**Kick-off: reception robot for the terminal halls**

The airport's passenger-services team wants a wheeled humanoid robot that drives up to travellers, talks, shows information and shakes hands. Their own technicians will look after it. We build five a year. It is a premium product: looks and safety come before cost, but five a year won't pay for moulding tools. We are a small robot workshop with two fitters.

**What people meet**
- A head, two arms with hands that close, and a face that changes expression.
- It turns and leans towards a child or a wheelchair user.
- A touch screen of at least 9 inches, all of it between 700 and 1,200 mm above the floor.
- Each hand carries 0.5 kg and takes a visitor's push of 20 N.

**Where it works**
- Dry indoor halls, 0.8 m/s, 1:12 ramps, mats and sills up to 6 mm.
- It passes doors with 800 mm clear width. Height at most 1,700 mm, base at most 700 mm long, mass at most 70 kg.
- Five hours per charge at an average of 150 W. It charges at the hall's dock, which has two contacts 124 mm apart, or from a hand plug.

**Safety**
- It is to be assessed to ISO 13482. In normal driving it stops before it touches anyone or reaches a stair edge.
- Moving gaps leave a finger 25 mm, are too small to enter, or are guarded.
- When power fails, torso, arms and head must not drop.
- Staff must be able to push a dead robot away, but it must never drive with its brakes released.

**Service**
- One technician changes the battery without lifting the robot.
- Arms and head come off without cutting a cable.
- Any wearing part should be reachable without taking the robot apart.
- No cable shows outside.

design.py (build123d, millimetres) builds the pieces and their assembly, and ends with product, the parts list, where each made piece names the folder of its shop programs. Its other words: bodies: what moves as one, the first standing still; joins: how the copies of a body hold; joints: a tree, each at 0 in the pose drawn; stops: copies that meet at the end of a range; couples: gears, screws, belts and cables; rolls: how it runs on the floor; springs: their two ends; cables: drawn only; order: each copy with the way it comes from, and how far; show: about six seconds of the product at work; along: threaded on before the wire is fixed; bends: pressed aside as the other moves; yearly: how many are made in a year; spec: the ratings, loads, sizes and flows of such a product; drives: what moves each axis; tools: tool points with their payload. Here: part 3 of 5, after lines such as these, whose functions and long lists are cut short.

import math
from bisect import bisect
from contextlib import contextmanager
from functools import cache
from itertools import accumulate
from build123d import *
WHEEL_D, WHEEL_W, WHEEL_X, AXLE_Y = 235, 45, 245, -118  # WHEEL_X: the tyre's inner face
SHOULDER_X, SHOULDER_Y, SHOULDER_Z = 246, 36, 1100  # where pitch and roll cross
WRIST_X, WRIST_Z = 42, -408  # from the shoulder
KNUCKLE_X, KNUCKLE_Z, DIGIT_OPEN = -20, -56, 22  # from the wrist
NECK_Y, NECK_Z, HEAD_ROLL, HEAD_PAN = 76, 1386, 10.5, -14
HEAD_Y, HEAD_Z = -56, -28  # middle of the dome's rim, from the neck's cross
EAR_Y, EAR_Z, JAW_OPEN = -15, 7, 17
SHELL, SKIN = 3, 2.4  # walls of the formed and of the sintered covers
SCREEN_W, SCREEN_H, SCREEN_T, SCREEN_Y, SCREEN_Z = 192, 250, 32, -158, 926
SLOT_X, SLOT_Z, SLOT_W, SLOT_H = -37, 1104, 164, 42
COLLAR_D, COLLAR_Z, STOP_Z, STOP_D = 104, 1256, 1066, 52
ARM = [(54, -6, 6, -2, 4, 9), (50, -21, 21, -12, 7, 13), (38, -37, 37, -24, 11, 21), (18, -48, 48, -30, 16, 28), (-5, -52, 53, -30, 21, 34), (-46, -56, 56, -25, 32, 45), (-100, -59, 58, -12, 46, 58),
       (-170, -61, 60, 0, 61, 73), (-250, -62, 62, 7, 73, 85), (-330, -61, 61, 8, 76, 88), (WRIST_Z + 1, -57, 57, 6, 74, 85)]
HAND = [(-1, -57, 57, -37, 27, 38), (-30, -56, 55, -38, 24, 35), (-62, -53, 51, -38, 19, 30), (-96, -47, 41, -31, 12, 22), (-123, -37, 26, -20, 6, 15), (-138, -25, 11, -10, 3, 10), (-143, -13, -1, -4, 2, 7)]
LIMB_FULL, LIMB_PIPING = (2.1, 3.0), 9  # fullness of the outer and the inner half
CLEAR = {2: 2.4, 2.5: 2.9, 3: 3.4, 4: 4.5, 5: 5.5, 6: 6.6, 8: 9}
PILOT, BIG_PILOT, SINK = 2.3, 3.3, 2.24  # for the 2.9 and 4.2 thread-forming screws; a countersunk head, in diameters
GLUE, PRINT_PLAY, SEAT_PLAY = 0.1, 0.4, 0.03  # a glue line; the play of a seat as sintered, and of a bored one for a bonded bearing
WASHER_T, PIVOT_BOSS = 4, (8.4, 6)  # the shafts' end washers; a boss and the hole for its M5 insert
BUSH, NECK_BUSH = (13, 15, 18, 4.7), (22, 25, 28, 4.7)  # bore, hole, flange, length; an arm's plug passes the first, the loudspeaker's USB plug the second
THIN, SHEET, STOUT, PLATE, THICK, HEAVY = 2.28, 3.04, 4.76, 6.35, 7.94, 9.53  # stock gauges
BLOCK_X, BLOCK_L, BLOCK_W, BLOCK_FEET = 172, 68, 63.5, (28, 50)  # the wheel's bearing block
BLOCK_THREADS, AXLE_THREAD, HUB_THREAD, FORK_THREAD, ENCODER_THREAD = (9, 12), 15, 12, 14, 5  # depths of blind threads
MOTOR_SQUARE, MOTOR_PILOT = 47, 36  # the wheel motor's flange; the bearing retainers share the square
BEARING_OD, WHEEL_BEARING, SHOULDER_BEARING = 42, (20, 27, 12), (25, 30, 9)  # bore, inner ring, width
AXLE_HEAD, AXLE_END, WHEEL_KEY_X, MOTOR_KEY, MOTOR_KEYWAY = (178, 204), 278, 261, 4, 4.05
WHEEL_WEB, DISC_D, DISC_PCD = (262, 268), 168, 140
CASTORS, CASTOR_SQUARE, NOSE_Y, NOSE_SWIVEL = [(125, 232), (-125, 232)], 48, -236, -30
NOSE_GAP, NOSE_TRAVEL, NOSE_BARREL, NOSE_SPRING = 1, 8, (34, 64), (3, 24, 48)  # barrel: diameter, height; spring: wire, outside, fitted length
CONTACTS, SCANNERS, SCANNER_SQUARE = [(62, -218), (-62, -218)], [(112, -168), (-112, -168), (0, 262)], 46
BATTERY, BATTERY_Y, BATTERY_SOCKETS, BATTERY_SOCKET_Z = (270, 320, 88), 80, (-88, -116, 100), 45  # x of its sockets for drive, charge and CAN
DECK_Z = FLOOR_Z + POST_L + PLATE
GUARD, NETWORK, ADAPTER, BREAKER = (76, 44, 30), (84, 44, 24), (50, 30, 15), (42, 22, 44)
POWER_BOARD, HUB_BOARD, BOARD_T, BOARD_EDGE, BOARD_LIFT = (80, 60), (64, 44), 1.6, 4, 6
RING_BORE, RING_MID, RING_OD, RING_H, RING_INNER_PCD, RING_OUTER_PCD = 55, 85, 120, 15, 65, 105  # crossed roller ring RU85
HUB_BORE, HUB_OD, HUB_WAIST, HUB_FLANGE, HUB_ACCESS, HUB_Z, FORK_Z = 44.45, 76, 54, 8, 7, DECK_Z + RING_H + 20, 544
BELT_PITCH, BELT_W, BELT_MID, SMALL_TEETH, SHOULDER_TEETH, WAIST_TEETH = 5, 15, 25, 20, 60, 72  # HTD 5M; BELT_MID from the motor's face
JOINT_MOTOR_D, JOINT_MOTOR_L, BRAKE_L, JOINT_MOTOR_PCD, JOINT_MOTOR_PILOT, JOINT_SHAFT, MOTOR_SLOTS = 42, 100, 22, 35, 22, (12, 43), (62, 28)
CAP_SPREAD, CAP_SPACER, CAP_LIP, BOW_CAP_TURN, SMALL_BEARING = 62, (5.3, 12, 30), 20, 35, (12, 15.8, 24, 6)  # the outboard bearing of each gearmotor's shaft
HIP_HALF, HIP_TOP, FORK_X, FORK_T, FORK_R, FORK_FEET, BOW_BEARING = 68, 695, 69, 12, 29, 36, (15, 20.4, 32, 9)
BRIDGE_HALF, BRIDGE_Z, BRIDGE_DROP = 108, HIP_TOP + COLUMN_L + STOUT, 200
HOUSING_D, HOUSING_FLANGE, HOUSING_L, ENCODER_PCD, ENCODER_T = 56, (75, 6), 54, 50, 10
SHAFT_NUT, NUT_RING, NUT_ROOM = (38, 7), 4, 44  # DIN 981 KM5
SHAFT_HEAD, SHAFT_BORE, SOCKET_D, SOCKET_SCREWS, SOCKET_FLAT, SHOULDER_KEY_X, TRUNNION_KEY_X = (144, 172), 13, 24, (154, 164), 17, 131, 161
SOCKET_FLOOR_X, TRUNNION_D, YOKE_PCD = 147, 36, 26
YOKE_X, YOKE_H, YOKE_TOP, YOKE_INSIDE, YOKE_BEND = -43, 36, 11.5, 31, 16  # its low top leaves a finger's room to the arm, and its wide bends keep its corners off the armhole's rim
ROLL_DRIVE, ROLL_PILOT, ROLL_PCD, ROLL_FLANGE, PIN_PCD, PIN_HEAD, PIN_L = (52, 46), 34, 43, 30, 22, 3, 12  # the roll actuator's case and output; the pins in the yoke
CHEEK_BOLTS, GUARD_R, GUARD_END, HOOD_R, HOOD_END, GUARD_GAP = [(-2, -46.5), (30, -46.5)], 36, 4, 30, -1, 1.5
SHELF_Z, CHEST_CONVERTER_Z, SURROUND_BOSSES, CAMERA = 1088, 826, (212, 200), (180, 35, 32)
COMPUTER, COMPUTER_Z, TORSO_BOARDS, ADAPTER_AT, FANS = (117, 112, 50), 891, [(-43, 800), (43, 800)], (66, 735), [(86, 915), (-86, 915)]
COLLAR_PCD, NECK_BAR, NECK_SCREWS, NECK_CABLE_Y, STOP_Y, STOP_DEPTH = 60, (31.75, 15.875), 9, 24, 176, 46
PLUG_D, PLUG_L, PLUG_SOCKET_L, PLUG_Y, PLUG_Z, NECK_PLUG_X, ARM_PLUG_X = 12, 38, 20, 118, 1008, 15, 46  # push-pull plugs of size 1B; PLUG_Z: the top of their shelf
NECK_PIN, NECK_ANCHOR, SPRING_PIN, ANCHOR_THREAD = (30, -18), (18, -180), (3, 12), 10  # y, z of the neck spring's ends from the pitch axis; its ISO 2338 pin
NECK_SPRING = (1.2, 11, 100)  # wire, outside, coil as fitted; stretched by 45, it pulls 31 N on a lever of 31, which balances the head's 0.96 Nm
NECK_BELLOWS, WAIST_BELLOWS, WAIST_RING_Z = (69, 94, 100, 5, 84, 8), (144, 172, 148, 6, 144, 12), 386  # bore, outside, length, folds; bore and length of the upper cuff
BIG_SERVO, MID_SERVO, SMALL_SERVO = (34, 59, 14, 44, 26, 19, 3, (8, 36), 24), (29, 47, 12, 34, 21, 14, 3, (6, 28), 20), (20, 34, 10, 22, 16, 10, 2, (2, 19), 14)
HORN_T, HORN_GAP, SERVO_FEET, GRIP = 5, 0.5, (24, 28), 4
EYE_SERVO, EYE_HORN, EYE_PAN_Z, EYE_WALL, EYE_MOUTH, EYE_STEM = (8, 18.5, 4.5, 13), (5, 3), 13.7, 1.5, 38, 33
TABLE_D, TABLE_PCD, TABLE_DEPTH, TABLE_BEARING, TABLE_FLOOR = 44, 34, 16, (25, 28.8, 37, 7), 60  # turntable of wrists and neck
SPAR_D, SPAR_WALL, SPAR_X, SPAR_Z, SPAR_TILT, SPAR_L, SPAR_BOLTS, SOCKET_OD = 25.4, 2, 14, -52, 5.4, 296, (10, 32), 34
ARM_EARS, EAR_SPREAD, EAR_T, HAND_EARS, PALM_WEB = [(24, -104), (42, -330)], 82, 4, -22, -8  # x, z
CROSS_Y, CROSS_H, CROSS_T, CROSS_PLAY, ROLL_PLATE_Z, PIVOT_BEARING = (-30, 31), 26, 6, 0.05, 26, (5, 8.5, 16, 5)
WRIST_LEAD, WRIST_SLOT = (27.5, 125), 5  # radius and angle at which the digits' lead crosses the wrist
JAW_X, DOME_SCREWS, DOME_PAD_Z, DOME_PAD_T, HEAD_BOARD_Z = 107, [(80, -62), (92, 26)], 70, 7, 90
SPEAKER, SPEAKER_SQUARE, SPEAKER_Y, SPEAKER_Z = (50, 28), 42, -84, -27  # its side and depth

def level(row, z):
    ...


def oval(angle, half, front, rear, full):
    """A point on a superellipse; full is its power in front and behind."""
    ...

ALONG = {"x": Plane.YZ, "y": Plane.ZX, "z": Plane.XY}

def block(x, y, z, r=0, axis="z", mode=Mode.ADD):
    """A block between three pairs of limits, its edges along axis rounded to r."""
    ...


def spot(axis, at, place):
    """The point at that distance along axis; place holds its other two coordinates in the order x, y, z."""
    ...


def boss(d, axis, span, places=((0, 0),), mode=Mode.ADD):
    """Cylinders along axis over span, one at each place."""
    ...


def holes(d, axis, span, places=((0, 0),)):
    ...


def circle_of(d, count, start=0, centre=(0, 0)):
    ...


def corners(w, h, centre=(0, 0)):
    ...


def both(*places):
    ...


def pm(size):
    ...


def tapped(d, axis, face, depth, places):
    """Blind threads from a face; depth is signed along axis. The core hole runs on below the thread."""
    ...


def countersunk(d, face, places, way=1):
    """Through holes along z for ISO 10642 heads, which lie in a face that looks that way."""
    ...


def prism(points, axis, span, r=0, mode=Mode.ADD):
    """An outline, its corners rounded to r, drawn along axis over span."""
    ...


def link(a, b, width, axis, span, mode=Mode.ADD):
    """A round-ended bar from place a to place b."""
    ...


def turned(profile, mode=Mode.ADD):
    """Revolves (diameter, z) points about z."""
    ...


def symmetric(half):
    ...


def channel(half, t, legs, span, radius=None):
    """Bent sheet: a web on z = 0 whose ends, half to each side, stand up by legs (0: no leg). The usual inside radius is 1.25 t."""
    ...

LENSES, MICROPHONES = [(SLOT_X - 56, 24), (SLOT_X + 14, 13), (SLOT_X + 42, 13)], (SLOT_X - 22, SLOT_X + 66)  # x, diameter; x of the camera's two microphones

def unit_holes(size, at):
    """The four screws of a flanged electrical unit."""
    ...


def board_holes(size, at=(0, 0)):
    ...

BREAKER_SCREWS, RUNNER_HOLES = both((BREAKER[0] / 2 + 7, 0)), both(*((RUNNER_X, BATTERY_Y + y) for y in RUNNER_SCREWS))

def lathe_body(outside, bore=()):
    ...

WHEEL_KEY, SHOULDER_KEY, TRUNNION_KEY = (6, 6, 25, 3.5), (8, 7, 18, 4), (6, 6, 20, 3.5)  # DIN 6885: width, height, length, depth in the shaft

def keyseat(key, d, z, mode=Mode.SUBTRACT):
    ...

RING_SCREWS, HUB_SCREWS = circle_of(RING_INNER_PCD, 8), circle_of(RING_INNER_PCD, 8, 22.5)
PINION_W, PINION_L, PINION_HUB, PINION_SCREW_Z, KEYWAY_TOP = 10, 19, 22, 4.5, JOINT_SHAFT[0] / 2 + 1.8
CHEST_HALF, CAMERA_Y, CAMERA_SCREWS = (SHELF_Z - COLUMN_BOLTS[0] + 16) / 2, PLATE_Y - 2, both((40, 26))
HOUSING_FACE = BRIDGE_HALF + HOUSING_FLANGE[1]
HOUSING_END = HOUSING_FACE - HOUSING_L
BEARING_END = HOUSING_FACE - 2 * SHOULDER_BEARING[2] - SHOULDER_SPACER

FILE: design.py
HOUSING = ([(HOUSING_D - 1, HOUSING_END), (HOUSING_D, HOUSING_END + 0.5), (HOUSING_D, BRIDGE_HALF), (HOUSING_FLANGE[0] - 1, BRIDGE_HALF), (HOUSING_FLANGE[0], BRIDGE_HALF + 0.5), (HOUSING_FLANGE[0], HOUSING_FACE - 0.5),
            (HOUSING_FLANGE[0] - 1, HOUSING_FACE)], [(NUT_ROOM, HOUSING_END), (NUT_ROOM, BEARING_END - 3), (36, BEARING_END - 3), (36, BEARING_END), (BEARING_OD, BEARING_END), (BEARING_OD, HOUSING_FACE - 0.5), (BEARING_OD + 1, HOUSING_FACE)])


def make_shoulder_housing():
    with BuildPart() as part:
        lathe_body(*HOUSING)
        holes(CLEAR[4], "z", (BRIDGE_HALF, HOUSING_FACE), corners(MOTOR_SQUARE, MOTOR_SQUARE))
        tapped(2.5, "z", HOUSING_END, ENCODER_THREAD, circle_of(ENCODER_PCD, 2))
    return part.part


SHAFT_END, SHAFT_THREAD = HOUSING_END - ENCODER_T, (HOUSING_END - 1, BEARING_END - 2.5)  # M25 x 1.5, then its relief
SHAFT = ([(21, SHAFT_END), (22, SHAFT_END + 0.5), (22, SHAFT_THREAD[0] - 1), (25, SHAFT_THREAD[0] + 0.5), (25, SHAFT_HEAD[0]), (37, SHAFT_HEAD[0]), (38, SHAFT_HEAD[0] + 0.5), (38, SHAFT_HEAD[1] - 0.5), (37, SHAFT_HEAD[1])],
         [(SHAFT_BORE, SHAFT_END), (SHAFT_BORE, SOCKET_FLOOR_X), (SOCKET_D, SOCKET_FLOOR_X), (SOCKET_D, SHAFT_HEAD[1] - 0.5), (SOCKET_D + 1, SHAFT_HEAD[1])])
SHAFT_RELIEF, KEY_SLOT, KEY_SLOT_END = (22.6, SHAFT_THREAD[1] - 1, SHAFT_THREAD[1] + 2), TRUNNION_KEY[0] + 0.02, TRUNNION_KEY_X - (TRUNNION_KEY[2] - TRUNNION_KEY[0]) / 2 - 1


def make_shoulder_shaft():
    with BuildPart() as part:
        lathe_body(*SHAFT)
        turned([(SHAFT_RELIEF[0], SHAFT_RELIEF[1]), (26, SHAFT_RELIEF[1]), (26, SHAFT_RELIEF[2]), (SHAFT_RELIEF[0], SHAFT_RELIEF[2])], Mode.SUBTRACT)
        keyseat(SHOULDER_KEY, SHOULDER_BEARING[0], SHOULDER_KEY_X)
        block(pm(20), (SOCKET_FLAT, 20), SHAFT_HEAD, mode=Mode.SUBTRACT)  # seat of the screws' heads
        holes(CLEAR[5], "y", (0, 20), [(0, z) for z in SOCKET_SCREWS])
        link((0, KEY_SLOT_END), (0, SHAFT_HEAD[1]), KEY_SLOT, "y", (-20, 0), Mode.SUBTRACT)  # the trunnion's key clocks the arm and carries its torque
    return part.part


TRUNNION_FACE, TRUNNION_THREAD = SHOULDER_X + YOKE_X, 9
TRUNNION = ([(SOCKET_D - 1.6, SOCKET_FLOOR_X + 1), (SOCKET_D - 0.04, SOCKET_FLOOR_X + 2), (SOCKET_D - 0.04, SHAFT_HEAD[1]), (TRUNNION_D - 1, SHAFT_HEAD[1]), (TRUNNION_D, SHAFT_HEAD[1] + 0.5),
             (TRUNNION_D, TRUNNION_FACE - 0.5), (TRUNNION_D - 1, TRUNNION_FACE)], [(SHAFT_BORE, SOCKET_FLOOR_X + 1), (SHAFT_BORE, TRUNNION_FACE)])


def make_trunnion():
    """The arm plugs into the shoulder shaft with it."""
    with BuildPart() as part:
        lathe_body(*TRUNNION)
        keyseat(TRUNNION_KEY, SOCKET_D, TRUNNION_KEY_X)
        tapped(4, "z", TRUNNION_FACE, -TRUNNION_THREAD, circle_of(YOKE_PCD, 6))
        holes(5, "y", (-20, 0), [(0, z) for z in SOCKET_SCREWS])
    return part.part


def servo_span(servo):
    """Over horn and idler."""
    return servo[3] + 2 * (HORN_GAP + HORN_T)


YOKE_HALF, PIN_D, PIN_SCREWS, CHEEK_SCREWS = YOKE_INSIDE + STOUT, SMALL_BEARING[0], circle_of(PIN_PCD, 4, 45), circle_of(ROLL_PCD, 6)
PIN_SEAT, YOKE_BOLTS = PIN_D + 0.02, circle_of(YOKE_PCD, 6, 90)[1:]

def make_yoke():
    """z runs out from the trunnion, x along the roll axis. The actuator's output is screwed to the leg on -x; the other leg floats on its pin, and has room for the fold's scatter."""
    screws = [(y, z - YOKE_X) for y, z in PIN_SCREWS]
    with BuildPart() as part:
        channel(YOKE_HALF, STOUT, (64, 64), pm(YOKE_H), YOKE_BEND)
        with BuildSketch(Plane.YZ):
            with Locations((YOKE_TOP, 0)):
                Rectangle(YOKE_H / 2 + YOKE_TOP, -2 * YOKE_X, align=(Align.MAX, Align.CENTER))
            with Locations((0, -YOKE_X)):
                Circle(YOKE_H / 2)
        extrude(amount=40, both=True, mode=Mode.INTERSECT)
        holes(BUSH[1], "z", (0, STOUT))
        holes(CLEAR[4], "z", (0, STOUT), YOKE_BOLTS)
        holes(PIN_SEAT, "x", pm(80), [(0, -YOKE_X)])
        holes(CLEAR[4], "x", (-40, 0), screws)
        holes(4, "x", (0, 40), screws)
    return part.part


ROLL_PIN = [(PIN_D - 1, -PIN_L), (PIN_D - 0.02, 0.5 - PIN_L), (PIN_D - 0.02, 0), (ROLL_FLANGE, 0), (ROLL_FLANGE, PIN_HEAD - 0.5), (ROLL_FLANGE - 1, PIN_HEAD)]


def make_roll_pin():
    """Through each leg of the yoke: one centres the actuator's output, the other carries the bearing opposite."""
    with BuildPart() as part:
        lathe_body(ROLL_PIN)
        holes(CLEAR[4], "z", (0, PIN_HEAD), PIN_SCREWS)
    return part.part


def make_yoke_guard(edge, radius, end):
    """The guard is bonded under the yoke, the hood on top. Each is a drum round the roll axis that fills the arm shell's slot at every angle, with a lid that shuts the yoke."""
    way = math.copysign(1, edge)
    plan = lambda inside, z, mode=Mode.ADD: block((YOKE_X + inside, 60), pm(2 * (YOKE_HALF - inside)), z, YOKE_BEND + STOUT - inside, mode=mode)
    with BuildPart() as part:
        boss(2 * radius, "y", pm(4 * YOKE_HALF))
        block(pm(100), pm(100), (0, edge + way))
        plan(0, (edge, way * 50), Mode.INTERSECT)
        plan(STOUT + PRINT_PLAY / 2, (edge, edge - 1.2 * way))  # locates it between the legs
        block((end, 70), pm(100), pm(100), mode=Mode.SUBTRACT)
        holes(2 * (radius - SKIN), "y", pm(2 * YOKE_INSIDE))
        if way > 0:
            holes(YOKE_H + PRINT_PLAY, "y", pm(100))
    return part.part


CHEEK = [(-9, -GUARD_R - 2), (-9, -54), (37, -54), (37, -42), (24, 0), (GUARD_END + 2, 0), (GUARD_END + 2, -GUARD_R - 2)]  # the yoke's guard runs in the notch


def make_roll_cheek(seat, way):
    """Between the roll actuator and the spar's socket; y is up. seat takes the actuator's pilot or the bearing, and way is the side of the screws' heads."""
    with BuildPart() as part:
        prism(CHEEK, "z", (0, PLATE), 4)
        boss(ROLL_DRIVE[0], "z", (0, PLATE))
        holes(seat, "z", (0, PLATE))
        holes(CLEAR[5], "z", (0, PLATE), CHEEK_BOLTS)
        countersunk(3, PLATE * (way > 0), CHEEK_SCREWS, way)
    return part.part


CHEEKS = {"Drive cheek": (ROLL_PILOT + 0.2, 1), "Bearing cheek": (SMALL_BEARING[2] + SEAT_PLAY, -1)}


# ---------------------------------------------------------------- arm and hand frame
SPAR = Location((SPAR_X, 0, SPAR_Z), (0, 180 - SPAR_TILT, 0))  # its z runs down the spar
SPAR_HOLES = [*SPAR_BOLTS, *(SPAR_L - z for z in SPAR_BOLTS)]
WRIST_TABLE = Location((WRIST_X, 0, WRIST_Z - 4), (0, 180, 0))
TABLE_SERVO = Location((0, 0, -TABLE_DEPTH - servo_span(MID_SERVO) / 2))


def make_spar():
    with BuildPart() as part:
        boss(SPAR_D, "z", (0, SPAR_L))
        holes(SPAR_D - 2 * SPAR_WALL, "z", (0, SPAR_L))
        holes(CLEAR[4], "x", pm(30), [(0, z) for z in SPAR_HOLES])
    return part.part


def spar_socket(span, mode):
    """One end's socket, or the room for the spar and its bolts in it."""
    with BuildPart() as part:
        if mode == Mode.ADD:
            block(pm(SOCKET_OD), pm(SOCKET_OD), span, 11)
        else:
            boss(SPAR_D + PRINT_PLAY, "z", (0, SPAR_L))
            boss(CLEAR[4], "x", pm(SOCKET_OD + 2), [(0, z) for z in SPAR_HOLES])
    add(SPAR * part.part, mode=mode)


def shell_ears(x, z):
    link((-EAR_SPREAD / 2, z), (EAR_SPREAD / 2, z), 14, "x", (x - EAR_T / 2, x + EAR_T / 2))
    holes(3.2, "x", (x - EAR_T, x + EAR_T), both((EAR_SPREAD / 2, z)))


def side_holes(servo):
    """(along the length, along the axis) of the four threads in each side of a servo."""
    return [(-y, z) for y in servo[7] for z in pm(servo[8])]


def make_spar_socket():
    """Its head is bolted between the roll cheeks."""
    half = ROLL_DRIVE[1] / 2
    with BuildPart() as part:
        block((CHEEK[1][0], CHEEK[2][0]), pm(2 * half), (CHEEK[1][1], -GUARD_R - 2), 4, "y")
        spar_socket((-3.5, 60), Mode.ADD)
        shell_ears(*ARM_EARS[0])
        spar_socket(None, Mode.SUBTRACT)
        holes(CLEAR[5], "y", pm(2 * half), CHEEK_BOLTS)
        block((SPAR_X - 4, SPAR_X + 4), (SOCKET_OD / 2, half), (CHEEK[1][1], 0), mode=Mode.SUBTRACT)  # for the hand's lead
    return part.part


def end_plate(row, x, span):
    """Shuts the arm or the hand at the wrist, just inside its shells, so that nothing opens when the two ovals cross. x shifts it."""
    z, front, rear, inner, seam, outer = row
    gap, (low, high) = SKIN + 1, sorted(span)
    halves = [[Vector(x + seam + side * (LIMB_PIPING / 2 - 1 + out), side * y, low) for j in range(15)
               for y, out in [oval(j * math.pi / 14, (rear - front) / 2 - gap - 1.4, *[abs(edge - seam) - LIMB_PIPING / 2 + 1 - gap] * 2, [LIMB_FULL[side < 0]] * 2)]]
              for side, edge in ((1, outer), (-1, inner))]
    edges = [Edge.make_spline(half, parameters=list(range(15))) for half in halves]
    add(Solid.extrude(Face(Wire([edges[0], Edge.make_line(halves[0][-1], halves[1][0]), edges[1], Edge.make_line(halves[1][-1], halves[0][0])])), (0, 0, high - low)))


def turntable_seat():
    """Holds a servo, which slides in from -y, under the bearing that carries its hub. The hub's face is z = 0."""
    width, length, nose = MID_SERVO[:3]
    with BuildPart() as part:
        block(pm(width + 2 * GRIP), (nose - length, nose + GRIP + 0.3), (-TABLE_FLOOR, -TABLE_DEPTH + 3))
        boss(TABLE_D + 2, "z", (0.5 - TABLE_DEPTH, -5))
        block((-width / 2 - 0.3, width / 2), (-60, nose + 0.3), (GRIP + 0.2 - TABLE_FLOOR, 0.5 - TABLE_DEPTH), mode=Mode.SUBTRACT)
        turned([(0, -TABLE_DEPTH), (33, -TABLE_DEPTH), (33, -12), (TABLE_BEARING[2] + SEAT_PLAY, -12), (TABLE_BEARING[2] + SEAT_PLAY, -5.5), (TABLE_BEARING[2] + 1, -5), (0, -5)], Mode.SUBTRACT)
        holes(CLEAR[3], "x", (0, width), [(y, z + TABLE_SERVO.position.Z) for y, z in side_holes(MID_SERVO)])
    return part.part


def make_wrist_holder():
    radius, angle = WRIST_LEAD
    with BuildPart() as plate:
        end_plate(ARM[-1], 0, (WRIST_Z + 1, WRIST_Z + 1 + SKIN))
        holes(TABLE_D, "z", (WRIST_Z, WRIST_Z + 5), [(WRIST_X, 0)])
        with BuildSketch(Plane.XY.offset(WRIST_Z)):
            SlotArc(CenterArc((WRIST_X, 0), radius, angle - 62, 124, mode=Mode.PRIVATE), WRIST_SLOT)
        extrude(amount=5, mode=Mode.SUBTRACT)
    with BuildPart() as part:
        spar_socket((SPAR_L - 42, SPAR_L + 6), Mode.ADD)
        shell_ears(*ARM_EARS[1])
        block(pm(200), pm(200), (WRIST_Z, WRIST_TABLE.position.Z + TABLE_FLOOR - 1), mode=Mode.SUBTRACT)
        add(WRIST_TABLE * turntable_seat())
        add(plate.part)
        spar_socket(None, Mode.SUBTRACT)
    return part.part


TABLE_HUB = ([(24.2, -TABLE_DEPTH), (25.01, 0.4 - TABLE_DEPTH), (25.01, -5), (28, -5), (28, -4), (TABLE_D - 0.6, -4), (TABLE_D, -3.7), (TABLE_D, -0.3), (TABLE_D - 0.6, 0)],
             [(6, -TABLE_DEPTH), (6, GRIP - TABLE_DEPTH), (21, GRIP - TABLE_DEPTH), (21, 0)])


def make_turntable_hub():
    with BuildPart() as part:
        lathe_body(*TABLE_HUB)
        holes(3, "z", (-4, 0), circle_of(TABLE_PCD, 4))
        holes(CLEAR[3], "z", (-TABLE_DEPTH, GRIP - TABLE_DEPTH), circle_of(MID_SERVO[5], 4, 45))
    return part.part


PALM_SCREWS = {way: [(way * (SMALL_SERVO[3] / 2 + 0.1) + z, KNUCKLE_Z - y) for y, z in side_holes(SMALL_SERVO)[::3]] for way in (1, -1)}


def make_palm():
    web = (PALM_WEB - EAR_T / 2, PALM_WEB + EAR_T / 2)
    with BuildPart() as part:
        end_plate(HAND[0], 0, (-1 - SKIN, -1))
        holes(WRIST_SLOT, "z", (-4, 0), circle_of(2 * WRIST_LEAD[0], 1, WRIST_LEAD[1]))
        boss(TABLE_D + 4.5, "z", (-4 - GRIP, -1))
        holes(TABLE_D + 0.8, "z", (-4, 0))
        boss(TABLE_HUB[1][-1][0] - PRINT_PLAY, "z", (-4, -1))  # pilot in the hub
        block(web, pm(2 * SMALL_SERVO[3]), (KNUCKLE_Z - 8, -4), 3, "x")
        prism([(web[1], -4 - GRIP), (10, -4 - GRIP), (web[1], -30)], "y", pm(4))
        shell_ears(PALM_WEB, HAND_EARS)
        holes(CLEAR[3], "z", (-4 - GRIP, -4), circle_of(TABLE_PCD, 4))
        holes(CLEAR[2], "x", web, PALM_SCREWS[1] + PALM_SCREWS[-1])
    return part.part


# ---------------------------------------------------------------- neck and head frame
NECK_SEAT_Z = NECK_Z + BIG_SERVO[2] - BIG_SERVO[1] - STOUT
NECK_POST_L, NECK_THREAD, ANCHOR_Z = NECK_SEAT_Z - BRIDGE_Z, 14, NECK_Z + NECK_ANCHOR[1] - BRIDGE_Z
ROLL_SERVO_Y = CROSS_Y[0] - servo_span(BIG_SERVO) / 2
NECK_TABLE = Location((0, 0, ROLL_PLATE_Z + TABLE_FLOOR))


def make_neck_post():
    with BuildPart() as part:
        block(pm(NECK_BAR[0]), pm(NECK_BAR[1]), (0, NECK_POST_L))
        tapped(5, "z", 0, NECK_THREAD, both((NECK_SCREWS, 0)))
        tapped(5, "z", NECK_POST_L, -NECK_THREAD, both((NECK_SCREWS, 0)))
        tapped(4, "y", NECK_BAR[1] / 2, -ANCHOR_THREAD, [(0, ANCHOR_Z)])
    return part.part


def make_neck_seat():
    with BuildPart() as part:
        block(pm(BIG_SERVO[3]), pm(BIG_SERVO[0] + 4), (0, STOUT), 4)
        holes(CLEAR[3], "z", (0, STOUT), corners(*SERVO_FEET[::-1]))
        countersunk(5, STOUT, both((NECK_SCREWS, 0)))
    return part.part


CROSS_PAD = servo_span(BIG_SERVO) / 2 + CROSS_PLAY  # milled


def make_neck_cross():
    """A ring round the pitch servo, on its horn and idler; the roll servo's horn is screwed to its front, and the bellows' upper cuff is bonded on the spigot below."""
    half, cuff, top = servo_span(BIG_SERVO) / 2, NECK_BELLOWS[4], COLLAR_Z + NECK_BELLOWS[2] - NECK_Z
    with BuildPart() as part:
        block(pm(2 * (half + CROSS_T)), CROSS_Y, pm(CROSS_H), 8)
        for way in (1, -1):
            prism([(way * x, z) for x, z in ((half + 1, -CROSS_H / 2), (half + CROSS_T, -CROSS_H / 2), (cuff / 2 + 1, top + 2), (cuff / 2 - 2, top), (cuff / 2 - 5, top + 2))], "y", pm(16))
        block(pm(2 * half + 2), (CROSS_Y[0] + CROSS_T, CROSS_Y[1] - 7), pm(CROSS_H), 2, mode=Mode.SUBTRACT)
        for way in (1, -1):
            prism([(way * x, z) for x, z in ((half + 1, CROSS_H / 2), (CROSS_PAD, CROSS_H / 2), (CROSS_PAD, 1 - CROSS_H / 2), (half + 1, -CROSS_H / 2))], "y", pm(BIG_SERVO[4]))
        turned([(cuff - 4, top + 2), (cuff + 5, top + 2), (cuff + 5, top), (cuff + 0.4, top), (cuff + 0.4, top - 5), (cuff - 1, top - 7), (cuff - 4, top - 7)])
        boss(PIVOT_BOSS[0], "y", (CROSS_Y[1], ROLL_LEG_Y))
        for way in (1, -1):
            link((CROSS_Y[1] - 3.5, 2 - CROSS_H / 2), NECK_PIN, 7.5, "x", (way * 1.2, way * SPRING_PIN[1] / 2))  # fork for the spring's eye
        holes(SPRING_PIN[0] + 0.2, "x", pm(SPRING_PIN[1]), [NECK_PIN])
        for way in (1, -1):
            holes(6.4, "x", (way * (half + GRIP), way * 40), circle_of(BIG_SERVO[5], 4, 45))
        holes(6.4, "y", (CROSS_Y[0] + GRIP, 0), circle_of(BIG_SERVO[5], 4, 45))
        holes(CLEAR[3], "x", pm(80), circle_of(BIG_SERVO[5], 4, 45))
        holes(CLEAR[3], "y", (CROSS_Y[0], 0), circle_of(BIG_SERVO[5], 4, 45))
        holes(5, "y", (0, CROSS_Y[1]), circle_of(BIG_SERVO[5], 4, 45))  # for the driver
        holes(PIVOT_BOSS[1], "y", (0, ROLL_LEG_Y))
    return part.part


ROLL_LEG_Y = CROSS_Y[1] + 2
ROLL_SCREWS = [(y, ROLL_SERVO_Y + z) for y, z in side_holes(BIG_SERVO)]


def make_roll_frame():
    top, seat = ROLL_PLATE_Z + GRIP, BIG_SERVO[0] / 2
    with BuildPart() as part:
        add(NECK_TABLE * turntable_seat())
        block(pm(MID_SERVO[0] + 2 * GRIP), (ROLL_SERVO_Y, ROLL_LEG_Y + 9), (ROLL_PLATE_Z, top))
        block((-42, MID_SERVO[0] / 2 + GRIP), (ROLL_SERVO_Y - 19, ROLL_SERVO_Y + 19), (seat, top), 4)
        prism([(16, top), (ROLL_LEG_Y + 9, top), (16, top + 24)], "x", pm(6))
        link((0, 0), (0, ROLL_PLATE_Z - 10), 24, "y", (ROLL_LEG_Y, ROLL_LEG_Y + 9))
        block(pm(24), (ROLL_LEG_Y, ROLL_LEG_Y + 9), (0, ROLL_PLATE_Z))
        holes(PIVOT_BEARING[2] + SEAT_PLAY, "y", (ROLL_LEG_Y, ROLL_LEG_Y + 9))
        holes(CLEAR[3], "z", (seat, top), ROLL_SCREWS)
        holes(6.5, "z", (seat + GRIP, top), ROLL_SCREWS)
    return part.part


FRAME_Z, FRAME_T = NECK_TABLE.position.Z - HEAD_Z, 6
FRAME_Y = EAR_Y - MID_SERVO[0] / 2  # the jaw servo lies against the back of the arch
JAW_SERVO_X = JAW_X - servo_span(MID_SERVO) / 2
JAW_SCREWS = [(JAW_SERVO_X + z, EAR_Z - y) for y, z in side_holes(MID_SERVO)]


def make_head_frame():
    top, front = FRAME_Z + FRAME_T, FRAME_Y - GRIP
    with BuildPart() as part:
        prism([(-100, -8), (-86, -8), (-86, 50), (-74, 63), (64, 63), (64, -6), (100, -6), (100, 66), (62, top), (-62, top), (-100, 66)], "y", (front, FRAME_Y), 3)
        prism(symmetric([(58, front), (TABLE_D / 2, -HEAD_Y)]), "z", (FRAME_Z, top))
        boss(TABLE_D, "z", (FRAME_Z, top), [(0, -HEAD_Y)])
        boss(TABLE_HUB[1][-1][0] - PRINT_PLAY, "z", (FRAME_Z - 3, FRAME_Z), [(0, -HEAD_Y)])  # pilot in the hub
        for way in (1, -1):
            prism([(FRAME_Y, FRAME_Z), (0, FRAME_Z), (FRAME_Y, 80)], "x", (way * 38, way * 42))
            link(*[(way * x, y) for x, y in DOME_SCREWS], 14, "z", (DOME_PAD_Z - DOME_PAD_T, DOME_PAD_Z))
        block((1 - JAW_X, -90), (front, EAR_Y + 13), (EAR_Z - 13, EAR_Z + 13), 4, "x")
        boss(7, "y", (front - BOARD_LIFT, front), board_holes(HUB_BOARD, (0, HEAD_BOARD_Z)))
        holes(PILOT, "y", (front - BOARD_LIFT, FRAME_Y), board_holes(HUB_BOARD, (0, HEAD_BOARD_Z)))
        holes(12, "y", (front, FRAME_Y), both((66, 90), (48, 78)))
        boss(PIVOT_BOSS[0], "x", (-JAW_X, 1 - JAW_X), [(EAR_Y, EAR_Z)])
        holes(PIVOT_BOSS[1], "x", (-JAW_X, -90), [(EAR_Y, EAR_Z)])
        holes(CLEAR[3], "y", (front, FRAME_Y), JAW_SCREWS)
        holes(CLEAR[3], "z", (FRAME_Z, top), circle_of(TABLE_PCD, 4, 0, (0, -HEAD_Y)))
        holes(3.2, "z", (DOME_PAD_Z - DOME_PAD_T, DOME_PAD_Z), both(*DOME_SCREWS))
    return part.part


def make_eye_stem():
    """About the eyeball's centre; the tilt servo's tail is bonded in its pocket."""
    width, length, nose, height = EYE_SERVO
    with BuildPart() as part:
        block(pm(height + 3), (9, length - nose + 2), pm(width + 3), 1, "y")
        block(pm(8), (length - nose + 2, EYE_STEM + 1.5), pm(8), 2, "y")
        block(pm(height + PRINT_PLAY), (0, length - nose), pm(width + PRINT_PLAY), mode=Mode.SUBTRACT)
        holes(PILOT, "y", (EYE_STEM - 9, EYE_STEM + 1.5))
    return part.part


def make_eye_bracket():
    """On the tilt servo's spline; the pan servo is bonded to its cheek."""
    width, length, nose, height = EYE_SERVO
    face = height / 2 + EYE_HORN[1]
    with BuildPart() as part:
        link((0, 0), (-3, 11), 8, "x", (face - 2, face + 1.6))
        block((width / 2, face + 1.6), (-9, 2), (EYE_PAN_Z - height / 2, EYE_PAN_Z + 3))
        holes(EYE_HORN[0] + PRINT_PLAY, "x", (face - 2, face))
        holes(CLEAR[2], "x", (face, face + 2))
    return part.part


# ---------------------------------------------------------------- bought parts
HEADS = {2: (3.8, 1.5), 2.5: (4.5, 2), 3: (5.5, 2.5), 4: (7, 3), 5: (8.5, 4), 6: (10, 5), 8: (13, 6)}  # head, key


def hexagon(across, span, mode=Mode.ADD):
    prism(circle_of(across / math.cos(math.pi / 6), 6), "z", span, mode=mode)


def make_screw(d, length):
    head, key = HEADS[d]
    with BuildPart() as part:
        lathe_body([(d, -length), (d, 0), (head, 0), (head, d)])
        hexagon(key, (0.45 * d, d), Mode.SUBTRACT)
    return part.part


def make_button_screw(d, length):
    head, high, key = {4: (7.6, 2.2, 2.5), 8: (14, 4.4, 5)}[d]
    with BuildPart() as part:
        lathe_body([(d, -length), (d, 0), (head, 0), (head, 0.15 * high), (0.8 * head, 0.65 * high), (0.45 * head, high)])
        hexagon(key, (0.3 * high, high), Mode.SUBTRACT)
    return part.part


def make_countersunk_screw(d, length):
    with BuildPart() as part:
        lathe_body([(d, -length), (d, -0.62 * d), (SINK * d, 0)])
        hexagon(0.6 * d, (-0.4 * d, 0), Mode.SUBTRACT)
    return part.part


def make_set_screw(d, length):
    with BuildPart() as part:
        lathe_body([(0.75 * d, -length), (d, 0.12 * d - length), (d, 0)])
        hexagon(d / 2, (-0.4 * d, 0), Mode.SUBTRACT)
    return part.part


def make_tapping_screw(d, length):
    head, high = {2.9: (5.5, 2.4), 4.2: (8, 3.1)}[d]
    with BuildPart() as part:
        lathe_body([(0.2 * d, -length), (d, 0.8 * d - length), (d, 0), (head, 0), (head, 0.55 * high), (0.65 * head, high)])
        block(pm(0.5 * head), pm(0.6), (0.4 * high, high), mode=Mode.SUBTRACT)
        block(pm(0.6), pm(0.5 * head), (0.4 * high, high), mode=Mode.SUBTRACT)
    return part.part


def make_nut(d, across, high):
    with BuildPart() as part:
        hexagon(across, (0, high))
        holes(d, "z", (0, high))
    return part.part


def make_ring(bore, outside, length):
    """A washer, spacer, pin, magnet or bearing ring, from z = 0."""
    with BuildPart() as part:
        boss(outside, "z", (0, length))
        if bore:
            holes(bore, "z", (0, length))
    return part.part


BEARINGS = {"6004": (*WHEEL_BEARING[:2], BEARING_OD, WHEEL_BEARING[2]), "6905": (*SHOULDER_BEARING[:2], BEARING_OD, SHOULDER_BEARING[2]), "6002": BOW_BEARING, "6805": TABLE_BEARING, "625": PIVOT_BEARING, "6901": SMALL_BEARING}


def make_bearing_ring(code, inner):
    bore, ring, outside, width = BEARINGS[code]
    return make_ring(bore, ring, width) if inner else make_ring(ring + 0.5, outside, width)


def make_key(key):
    with BuildPart() as part:
        keyseat(key, 0, 0, Mode.ADD)
    return part.part


def make_lock_nut():
    d, length = SHAFT_NUT
    with BuildPart() as part:
        lathe_body([(d, 0), (d, length - 1.7), (32, length)], [(SHOULDER_BEARING[0], 0), (SHOULDER_BEARING[0], length)])
        for turn in range(4):
            add(Rot(0, 0, 90 * turn) * Solid.make_box(4, 5, length, Plane((d / 2 - 2, -2.5, 0))), mode=Mode.SUBTRACT)
    return part.part


def make_dowel(d, length):
    with BuildPart() as part:
        lathe_body([(0.8 * d, 0), (d, 0.1 * d), (d, length - 0.1 * d), (0.8 * d, length)])
    return part.part


def make_wheel():
    inner, outer, hub = WHEEL_X, WHEEL_X + WHEEL_W, BLOCK_X + BLOCK_L
    with BuildPart() as part:
        turned([(20, hub), (26, hub), (26, inner + 1), (44, inner + 1), (44, WHEEL_WEB[0]), (DISC_D + 2, WHEEL_WEB[0]), (DISC_D + 2, inner), (WHEEL_D, inner), (WHEEL_D, outer), (DISC_D + 2, outer),
                (DISC_D + 2, WHEEL_WEB[1]), (44, WHEEL_WEB[1]), (44, AXLE_END + 1), (20, AXLE_END + 1)])
        fillet(part.edges().filter_by(GeomType.CIRCLE).group_by(SortBy.RADIUS)[-1], 16)
        block(pm(WHEEL_KEY[0] + 0.05), (0, 12.8), (hub, AXLE_END + 1), mode=Mode.SUBTRACT)
        holes(3.4, "z", WHEEL_WEB, circle_of(DISC_PCD, 3, 30))
    return part.part


def make_wheel_motor():
    """Face at z = 0: gearhead, motor, brake and encoder, with the socket and the stop for the release cable on top."""
    with BuildPart() as part:
        block(pm(56), pm(56), (-6, 0), 4)
        lathe_body([(40, -162), (44, -158), (44, -146), (52, -146), (52, -118), (50, -118), (50, -114), (52, -114), (52, -58), (50, -58), (50, -55), (52, -55), (52, -6), (MOTOR_PILOT - 0.05, -6), (MOTOR_PILOT - 0.05, 2)])
        block(pm(16), (20, 33), (-144, -128), 2, "y")
        boss(8, "y", (20, 33), [(0, -122)])
        holes(CLEAR[4], "z", (-6, 0), corners(MOTOR_SQUARE, MOTOR_SQUARE))
        holes(12.1, "z", (-20, 2))
    return part.part


def make_motor_shaft(d, length):
    """With its key, DIN 6885 A, on +x."""
    with BuildPart() as part:
        lathe_body([(d, -19.9), (d, length - 0.5), (d - 1, length)])
        link((0, 9), (0, min(length - 4, 27)), MOTOR_KEY, "x", (0, d / 2 + 1.5))
    return part.part


def make_joint_motor(length):
    """Face at z = 0; the socket is in its end cap."""
    d = JOINT_MOTOR_D
    with BuildPart() as part:
        lathe_body([(d - 4, -length), (d, 2 - length), (d, 20 - length), (d - 2, 20 - length), (d - 2, 22 - length), (d, 22 - length), (d, -46), (d - 2, -46), (d - 2, -44), (d, -44), (d, 0), (JOINT_MOTOR_PILOT, 0), (JOINT_MOTOR_PILOT, 2)])
        block(pm(14), (12, d / 2), (4 - length, 14 - length), mode=Mode.SUBTRACT)
        holes(4, "z", (-8, 0), circle_of(JOINT_MOTOR_PCD, 4, 45))
        holes(JOINT_SHAFT[0] + 0.1, "z", (-20, 2))
    return part.part


def make_roll_actuator():
    """About its middle, y up; the output is on +z, and the socket looks toward the body."""
    d, length = ROLL_DRIVE
    with BuildPart() as part:
        lathe_body([(d - 1, -length / 2), (d, 0.5 - length / 2), (d, -2), (d - 1, -2), (d - 1, -1), (d, -1), (d, length / 2 - 0.5), (d - 1, length / 2), (ROLL_PILOT, length / 2), (ROLL_PILOT, length / 2 + 4)])
        block((6, 16), (-33, -20), (-2, 12), 1)
        holes(ROLL_FLANGE + 0.1, "z", (length / 2 - 8, YOKE_INSIDE))
        for way in (1, -1):
            holes(3, "z", (way * length / 2, way * (length / 2 - 7)), CHEEK_SCREWS)
    return part.part


def make_roll_output():
    with BuildPart() as part:
        boss(ROLL_FLANGE, "z", (ROLL_DRIVE[1] / 2 - 7.9, YOKE_INSIDE))
        holes(PIN_SEAT, "z", (YOKE_INSIDE - 9, YOKE_INSIDE))
        holes(4, "z", (YOKE_INSIDE - 8, YOKE_INSIDE), PIN_SCREWS)
    return part.part


def tip_radius(teeth):
    return teeth * BELT_PITCH / math.tau - 0.57


def pulley_teeth(teeth, span):
    boss(2 * tip_radius(teeth), "z", span)
    holes(3.1, "z", span, circle_of(2 * tip_radius(teeth) - 1.2, teeth))


PULLEY_HUB, PULLEY_SCREW_Z = 23, 11.5


def make_motor_pulley():
    """z from the motor's face."""
    with BuildPart() as part:
        pulley_teeth(SMALL_TEETH, (BELT_MID - 8, BELT_MID + 8))
        boss(36, "z", (BELT_MID - 9, BELT_MID - 8))
        boss(36, "z", (BELT_MID + 8, BELT_MID + 9))
        boss(PULLEY_HUB, "z", (7.5, BELT_MID - 9))
        holes(JOINT_SHAFT[0], "z", (0, 40))
        block((0, KEYWAY_TOP), pm(MOTOR_KEYWAY), (0, 40), mode=Mode.SUBTRACT)
        holes(4, "y", (0, PULLEY_HUB), [(0, PULLEY_SCREW_Z)])
    return part.part


def make_shoulder_pulley():
    mid = BRIDGE_HALF + BELT_MID
    with BuildPart() as part:
        pulley_teeth(SHOULDER_TEETH, (mid - 9, mid + 9))
        turned([(44, mid - 9), (78, mid - 9), (78, mid + 2), (44, mid + 2)], Mode.SUBTRACT)
        lathe_body([(29.5, HOUSING_FACE), (29.5, mid - 11), (42, mid - 11), (42, SHAFT_HEAD[0])])
        holes(SHOULDER_BEARING[0], "z", (HOUSING_FACE, SHAFT_HEAD[0]))
        block(pm(SHOULDER_KEY[0] + 0.05), (0, 15.8), (HOUSING_FACE, SHAFT_HEAD[0]), mode=Mode.SUBTRACT)
    return part.part


def make_waist_pulley():
    """z from the deck."""
    with BuildPart() as part:
        pulley_teeth(WAIST_TEETH, (BELT_MID - 8.5, BELT_MID + 8.5))
        boss(RING_MID - 4, "z", (RING_H, HUB_Z - DECK_Z))
        holes(RING_BORE, "z", (0, 40))
        holes(CLEAR[5], "z", (0, 40), RING_SCREWS)
    return part.part


def make_belt(teeth, centres):
    """Round the big pulley at the origin and the motor's at -y; its teeth aren't drawn."""
    def loop(grow):
        big, small = tip_radius(teeth) + grow, tip_radius(SMALL_TEETH) + grow
        s = (big - small) / centres
        c = math.sqrt(1 - s * s)
        a, b = Vector(big * c, -big * s), Vector(small * c, -centres - small * s)
        left = lambda p: Vector(-p.X, p.Y)
        return Wire([Edge.make_three_point_arc(left(a), (0, big), a), Edge.make_line(a, b), Edge.make_three_point_arc(b, (0, -centres - small), left(b)), Edge.make_line(left(b), left(a))])
    with BuildPart() as part:
        extrude(Face(loop(1.8), [loop(0.02)]), amount=BELT_W / 2, both=True)
    return part.part


def make_roller_ring(inner):
    """RU85: the inner ring is tapped M5, the outer one counterbored."""
    with BuildPart() as part:
        boss(RING_MID if inner else RING_OD, "z", (0, RING_H))
        holes(RING_BORE if inner else RING_MID + 0.2, "z", (0, RING_H))
        if inner:
            holes(5, "z", (0, RING_H), RING_SCREWS)
        else:
            holes(CLEAR[5], "z", (0, RING_H), circle_of(RING_OUTER_PCD, 8, 22.5))
            holes(9.5, "z", (RING_H - 5.4, RING_H), circle_of(RING_OUTER_PCD, 8, 22.5))
    return part.part


def make_encoder():
    with BuildPart() as part:
        boss(HOUSING_D, "z", (0, ENCODER_T))
        block(pm(14), (-20, -HOUSING_D / 2 - 6), (0, 8))
        holes(30.2, "z", (0, ENCODER_T))
        holes(CLEAR[2.5], "z", (0, ENCODER_T), circle_of(ENCODER_PCD, 2))
    return part.part


def castor_flange():
    block(pm(CASTOR_SQUARE + 14), pm(CASTOR_SQUARE + 14), (-3, 0), 6)
    holes(CLEAR[6], "z", (-3, 0), corners(CASTOR_SQUARE, CASTOR_SQUARE))


def castor_swivel(drop):
    lathe_body([(d, z - drop) for d, z in ((18, -17), (18, -15), (12, -15), (12, -9), (44, -9), (44, -3))])


def make_castor_plate():
    """The chassis's underside is z = 0."""
    with BuildPart() as part:
        castor_flange()
        castor_swivel(0)
    return part.part


NOSE_SEAT = NOSE_BARREL[1] - 6 - NOSE_SPRING[2]  # the plunger's collar, under the spring


def make_nose_plate():
    """Its barrel stands up through the chassis, and guides the plunger at both ends."""
    d, top = NOSE_BARREL
    with BuildPart() as part:
        castor_flange()
        boss(d, "z", (0, top))
        turned([(20.1, -3), (20.1, NOSE_SEAT - 4), (28.5, NOSE_SEAT - 4), (28.5, top - 6), (12.1, top - 6), (12.1, top), (0, top), (0, -3)], Mode.SUBTRACT)
    return part.part


def make_nose_plunger():
    with BuildPart() as part:
        castor_swivel(NOSE_TRAVEL)
        lathe_body([(20, -3 - NOSE_TRAVEL), (20, NOSE_SEAT - 4), (28, NOSE_SEAT - 4), (28, NOSE_SEAT), (12, NOSE_SEAT), (12, NOSE_BARREL[1] + 2)])
    return part.part


def make_castor_fork(castor):
    d, width, trail, height = castor
    axle = (trail, d / 2 - height)
    with BuildPart() as part:
        boss(44, "z", (-14.9, -9.1))
        for way in (1, -1):
            prism([(-14, -12), (14, -12), (trail + 7, axle[1]), (trail + 3, axle[1] - 7), (trail - 7, axle[1] - 4)], "x", (way * (width / 2 + 0.2), way * (width / 2 + 2.7)))
        boss(8, "x", pm(width + 8), [axle])
        holes(12.1, "z", (-15, -9))
    return part.part


def make_castor_wheel(castor):
    with BuildPart() as part:
        boss(castor[0], "x", pm(castor[1]))
        fillet(part.edges().filter_by(GeomType.CIRCLE), 5)
        holes(8.1, "x", pm(castor[1]))
    return part.part


def make_servo_case(servo):
    """Output axis along z, tail toward -y."""
    width, length, nose, height, horn, pcd, d = servo[:7]
    with BuildPart() as part:
        block(pm(width), (nose - length, nose), pm(height), 2.5)
        holes(8.1, "z", pm(height))
        if servo is BIG_SERVO:  # bus sockets
            block(pm(12), (nose - length + 6, nose - length + 11), (-height / 2, 2 - height / 2), mode=Mode.SUBTRACT)
        else:
            block(pm(width - 12), (nose - length, nose - length + 2), pm(14), mode=Mode.SUBTRACT)
        for way in (1, -1):
            holes(d, "x", (way * width / 2, way * (width / 2 - 5)), side_holes(servo))
        if servo is BIG_SERVO:
            holes(d, "y", (nose - length, nose - length + 6), corners(*SERVO_FEET))
    return part.part


def make_servo_horn(servo):
    face, horn, pcd, d = servo_span(servo) / 2, *servo[4:7]
    with BuildPart() as part:
        boss(8, "z", (-face if servo is BIG_SERVO else 0, face))
        for way in (1, -1) if servo is BIG_SERVO else (1,):
            boss(horn, "z", (way * (face - HORN_T), way * face))
            holes(d, "z", (way * (face - HORN_T), way * face), circle_of(pcd, 4, 45))
    return part.part


def make_eye_servo():
    width, length, nose, height = EYE_SERVO
    with BuildPart() as part:
        block(pm(width), (nose - length, nose), pm(height), 0.8)
        holes(EYE_HORN[0] + 0.1, "z", (height / 2 - 4, height / 2))
    return part.part


def make_eye_spline():
    top = EYE_SERVO[3] / 2 + EYE_HORN[1]
    with BuildPart() as part:
        boss(EYE_HORN[0], "z", (top - 6.9, top))
        holes(2, "z", (top - 5, top))
    return part.part


def make_unit(size):
    """A flanged electrical unit with a terminal strip."""
    w, d, h = size
    with BuildPart() as part:
        block(pm(w), pm(d), (0, 3), 3)
        block(pm(w - 20), pm(d), (3, h), 2)
        for x in range(-int(w / 2) + 16, int(w / 2) - 14, 7):
            block((x, x + 3), pm(d - 16), (h - 4, h), mode=Mode.SUBTRACT)
        holes(CLEAR[3], "z", (0, 3), unit_holes(size, (0, 0)))
    return part.part

def make_breaker():
    w, d, h = BREAKER
    with BuildPart() as part:
        block(pm(w + 22), pm(d), (0, 3), 3)
        block(pm(w), pm(d), (3, h), 2)
        prism([(-15, 0), (15, 0), (15, -12), (0, -9), (-15, -9)], "y", pm(d - 7))
        holes(CLEAR[3], "z", (0, 3), BREAKER_SCREWS)
    return part.part


def make_battery():
    """Its sockets and its handle are at the rear."""
    rear = BATTERY[1] / 2
    with BuildPart() as part:
        block(pm(BATTERY[0]), pm(BATTERY[1]), (0, BATTERY[2]), 8)
        for x, w in zip(BATTERY_SOCKETS, (30, 16, 12)):
            block((x - w / 2, x + w / 2), (rear, rear + 8), (BATTERY_SOCKET_Z - 8, BATTERY_SOCKET_Z + 8), 2, "y")
        block(pm(120), (rear - 10, rear + 36), (BATTERY_SOCKET_Z - 6, BATTERY_SOCKET_Z + 6), 10)
        block(pm(100), (rear, rear + 26), (BATTERY_SOCKET_Z - 6, BATTERY_SOCKET_Z + 6), 4, mode=Mode.SUBTRACT)
    return part.part


PANEL_DEPTH = 26
PANEL_UNITS = {"Charging socket": [(28, 0), (28, 3), (16, 3), (16, 1)], "Brake release": [(28, 0), (28, 3), (12, 3), (12, 21), (28, 23), (28, 29), (24, 31), (13, 31), (13, 30)]}


def make_panel_unit(name):
    """The panel's face is z = 0."""
    with BuildPart() as part:
        lathe_body([(22, -PANEL_DEPTH), (22, 0), *PANEL_UNITS[name]])
    return part.part


def make_scanner():
    """Hanging from z = 0; its beam leaves by the cone."""
    with BuildPart() as part:
        block(pm(SCANNER_SQUARE + 10), pm(SCANNER_SQUARE + 10), (-6, 0), 5)
        lathe_body([(36, -41), (44, -24), (50, -24), (50, -6)])
        holes(CLEAR[3], "z", (-6, 0), corners(SCANNER_SQUARE, SCANNER_SQUARE))
    return part.part


def make_contact_post():
    with BuildPart() as part:
        lathe_body([(10, -66), (14, -64), (14, -56), (20, -56), (20, 0), (8, 0), (8, 18)])
    return part.part


def make_floor_sensor():
    with BuildPart() as part:
        lathe_body([(12, -3), (18, -3), (18, 0), (12, 0), (12, 30)])
    return part.part


def make_screen():
    """z runs back from the glass."""
    with BuildPart() as part:
        block(pm(SCREEN_W), (14 - SCREEN_H / 2, SCREEN_H / 2), (0, 10), 3)
        block(pm(SCREEN_W), pm(SCREEN_H), (3, 12), 4)
        block(pm(SCREEN_W - 10), pm(SCREEN_H - 10), (12, SCREEN_T - 6), 6)
        boss(10, "z", (12, SCREEN_T), corners(75, 75))
        block(pm(DISPLAY[0] + 3), [7 + v for v in pm(DISPLAY[1] + 3)], (0, 2), mode=Mode.SUBTRACT)
        holes(4, "z", (SCREEN_T - 7, SCREEN_T), corners(75, 75))  # VESA 75
    return part.part


DISPLAY = (158, 211)


def make_display():
    with BuildPart() as part:
        block(pm(DISPLAY[0]), (7 - DISPLAY[1] / 2, 7 + DISPLAY[1] / 2), (0.3, 2))
    return part.part


def make_camera():
    with BuildPart() as part:
        block(pm(CAMERA[0]), (0, CAMERA[1]), (0, CAMERA[2]), 6, "y")
        for x, d in LENSES:
            boss(d - 2, "y", (-6, 0), [(x - SLOT_X, SLOT_Z - SHELF_Z)])
        ports = [(x - SLOT_X, SLOT_Z - SHELF_Z) for x in MICROPHONES]
        boss(8, "y", (-1, 0), ports)
        holes(2, "y", (-1, 2), ports)
        holes(4, "z", (0, 7), CAMERA_SCREWS)
    return part.part


def make_computer():
    w, d, h = COMPUTER
    with BuildPart() as part:
        block(pm(w), pm(d), (0, h), 6)
        for x in range(-48, 49, 8):
            block((x - 2, x + 2), pm(d), (h - 8, h), mode=Mode.SUBTRACT)
        holes(4, "z", (0, 7), corners(100, 100))  # VESA 100
    return part.part


def make_speaker():
    """In its own closed box."""
    side, depth = SPEAKER
    with BuildPart() as part:
        block(pm(side), pm(side), (0, 3), 4)
        lathe_body([(side - 3, 3), (side - 3, depth - 3), (side - 9, depth)])
        turned([(0, 0), (side - 8, 0), (12, 7), (0, 5)], Mode.SUBTRACT)
        holes(CLEAR[3], "z", (0, 3), corners(SPEAKER_SQUARE, SPEAKER_SQUARE))
    return part.part


def make_fan():
    with BuildPart() as part:
        block(pm(40), pm(40), (0, 10), 3)
        holes(37, "z", (0, 10))
        boss(18, "z", (1, 10))
        for turn in range(7):
            add(Rot(0, 0, turn * 360 / 7) * Rot(35, 0, 0) * Solid.make_box(10, 8, 0.8, Plane((7.5, -1, 4))))
        block(pm(38), pm(2), (9, 10))
        holes(CLEAR[3], "z", (0, 10), corners(32, 32))
    return part.part


def make_stop_button():
    """The panel's face is z = 0."""
    with BuildPart() as part:
        lathe_body([(22, -14), (22, 0), (29, 0), (29, 6), (18, 6), (18, 12), (40, 12), (40, 18), (34, 22), (16, 24)])
    return part.part


def make_stop_contacts():
    with BuildPart() as part:
        block(pm(30), pm(40), (-STOP_DEPTH, -STOUT), 3)
        holes(22, "z", (-14, 0))
    return part.part


def make_limb_socket():
    """The panel's face is z = 0."""
    with BuildPart() as part:
        lathe_body([(PLUG_D - 2, -PLUG_SOCKET_L), (PLUG_D - 2, -10), (PLUG_D, -10), (PLUG_D, 0), (PLUG_D + 3, 0), (PLUG_D + 3, 1.5)])
        holes(PLUG_D - 3, "z", (-9, 1.5))
    return part.part


def make_limb_plug():
    with BuildPart() as part:
        lathe_body([(PLUG_D - 3, -9), (PLUG_D - 3, 1.5), (PLUG_D, 1.5), (PLUG_D, PLUG_L - 14), (PLUG_D - 1, PLUG_L - 13), (PLUG_D - 1, PLUG_L)])
    return part.part


def make_spring_anchor():
    """The neck post's face is z = 0."""
    groove = NECK_ANCHOR[0] - NECK_BAR[1] / 2
    with BuildPart() as part:
        lathe_body([(4, 2 - ANCHOR_THREAD), (4, 0), (6, 0), (6, groove - 1.2), (4, groove - 1.2), (4, groove + 1.2), (6, groove + 1.2), (6, groove + 3)])
        hexagon(7, (0, 5))
    return part.part


def make_neck_spring():
    """From the anchor's axis up to the pin's."""
    (wire, outside, coil), length = NECK_SPRING, math.dist(NECK_ANCHOR, NECK_PIN)
    start, end = 10, 10 + coil
    with BuildPart() as part:
        lathe_body([(wire, 5.8), (wire, start), (outside, start + 3), (outside, end - 3), (wire, end), (wire, length - 2.7)])
        with Locations(Location((0, 0, 1.5), (90, 0, 0))):
            Torus(4.3, 0.78)
        with Locations(Location((0, 0, length - 0.2), (0, -90, 0))):
            Torus(2.5, 0.78)
    return part.part


def make_bellows(size):
    bore, outside, length, folds, top, cuff = size
    step = (length - 9 - cuff) / folds
    crest = [point for k in range(folds) for point in ((bore + 4, 9 + step * k), (outside - 3, 9 + step * (k + 0.36)), (outside, 9 + step * (k + 0.5)), (outside - 3, 9 + step * (k + 0.64)))]
    with BuildPart() as part:
        turned([(bore, 0), (bore + 4, 0), *crest, (top + 4, length - cuff), (top + 4, length), (top, length), (top, length - cuff), *((d - 4 - 2.5 * (d > bore + 4), z) for d, z in crest[::-1])])
    return part.part


def make_cable_bush(size):
    """Its flange stands on z = 0."""
    bore, hole, flange, length = size
    with BuildPart() as part:
        lathe_body([(hole - 1, -length), (hole + 0.2, 0.6 - length), (hole + 0.2, 0), (flange, 0), (flange, 1.5)], [(bore, -length), (bore, 0.8), (bore + 1.4, 1.5)])
    return part.part


def make_insert(d, length):
    with BuildPart() as part:
        lathe_body([(d + 1, -length), (d + 1, 0)], [(d, -length), (d, 0)])
    return part.part


# ---------------------------------------------------------------- how it goes together
PLACES, BODIES, JOINS, JOINTS, COUPLES, DRIVES, SPRINGS, ORDER = {}, {"base": []}, [], [], [], [], [], []
BENCHES, LINKS, SIDES = [ORDER], {}, {1: "left", -1: "right"}
UP, DOWN, FRONT, REAR, LEFT, RIGHT = (0, 0, 1), (0, 0, -1), (0, -1, 0), (0, 1, 0), (1, 0, 0), (-1, 0, 0)


def frame(origin, x, z):
    return Plane(origin, x, z).location


def outward(side, y=0, z=0):
    """A frame on a cross axis: its z points out to that side, its y up."""
    return frame((0, y, z), (0, side, 0), (side, 0, 0))


def listed(vector):
    return [round(v, 5) + 0 for v in vector]


class Link:
    """A body of the robot, with the frame in which pieces are placed on it; link * place moves the frame."""

    def __init__(self, body, place=Location()):
        self.body, self.place = body, place

    def __mul__(self, place):
        return Link(self.body, self.place * place)

    def point(self, *at):
        return listed((self.place * Pos(*at)).position)

    def way(self, way):
        return listed((self.place * Pos(way)).position - self.place.position)

    def move(self, way, travel):
        return {"path": [self.way(leg) for leg in way]} if isinstance(way, list) else {"from": self.way(Vector(way).normalized()), "travel": travel}

    def add(self, piece):
        PLACES.setdefault(piece, []).append(self.place)
        BODIES[self.body].append(copy := f"{piece}-{len(PLACES[piece])}")
        return copy

    def put(self, piece, way=UP, travel=40, mates=(), **joins):
        """One step of the order; mates are the other parts of its unit, and joins name what it is glued or pressed to."""
        copy = self.add(piece)
        BENCHES[-1].append({"put": [copy, *mates], **({"in_place": way} if isinstance(way, str) else self.move(way, travel))})
        JOINS.extend([copy, other, kind] for kind, others in joins.items() for other in ([others] if isinstance(others, str) else others))
        return copy

    def fasten(self, piece, axis, level, places=((0, 0),), travel=None, **joins):
        """Screws, nuts or spacers on a face at that level; axis, such as "-z", points from the face to their heads."""
        normal = ALONG[axis[1]].z_dir * (1 if axis[0] == "+" else -1)
        copies = [(self * frame(spot(axis[1], level, place), ALONG[axis[1]].x_dir, normal)).add(piece) for place in places]
        BENCHES[-1].append({"put": copies, **self.move(travel if isinstance(travel, list) else normal, travel or float(piece.rpartition("x")[2]) + 2)})
        JOINS.extend([copy, other, kind] for kind, other in joins.items() for copy in copies)
        return copies

    def screws(self, size, *where, **more):
        return self.fasten(f"Cap screw {size}", *where, **more)

    def hinge(self, joint, body, limits=None, sense=1, kind="hinge"):
        """A joint about the frame's z, or a slide along it; gives the link that it moves."""
        JOINTS.append({"name": joint, "type": kind, "on": self.body, "moves": body, "at": self.point(0, 0, 0), "axis": self.way((0, 0, sense)), **({"range": limits} if limits else {})})
        BODIES[body] = []
        return Link(body, self.place)

    def on(self, other):
        """The same frame on another link's body."""
        return Link(other.body, self.place)

    @contextmanager
    def bench(self, name, way=UP, travel=60):
        """What is put inside this block is built aside, and then comes in as one."""
        BENCHES.append([])
        yield
        ORDER.append({"group": name, "steps": BENCHES.pop()})
        BENCHES[-1].append({"put": ["@" + name], **self.move(way, travel)})


def drive(joint, by, rated, peak, speed, **more):
    DRIVES.append({"joint": joint, "by": by, "rated": rated, "peak": peak, "speed": speed, **more})


def bearing(code, housing, shaft, way=UP, travel=40, **joins):
    inner = housing.on(shaft).add(f"Bearing {code} inner")
    housing.put(f"Bearing {code} outer", way, travel, [inner], **joins)
    return inner


def unit(piece, case, output, way=UP, travel=40, **joins):
    """A motor or servo: its case on one link, its output on the other."""
    moving = output.add(f"{piece} output")
    return [case.put(piece, way, travel, [moving], **joins), moving]
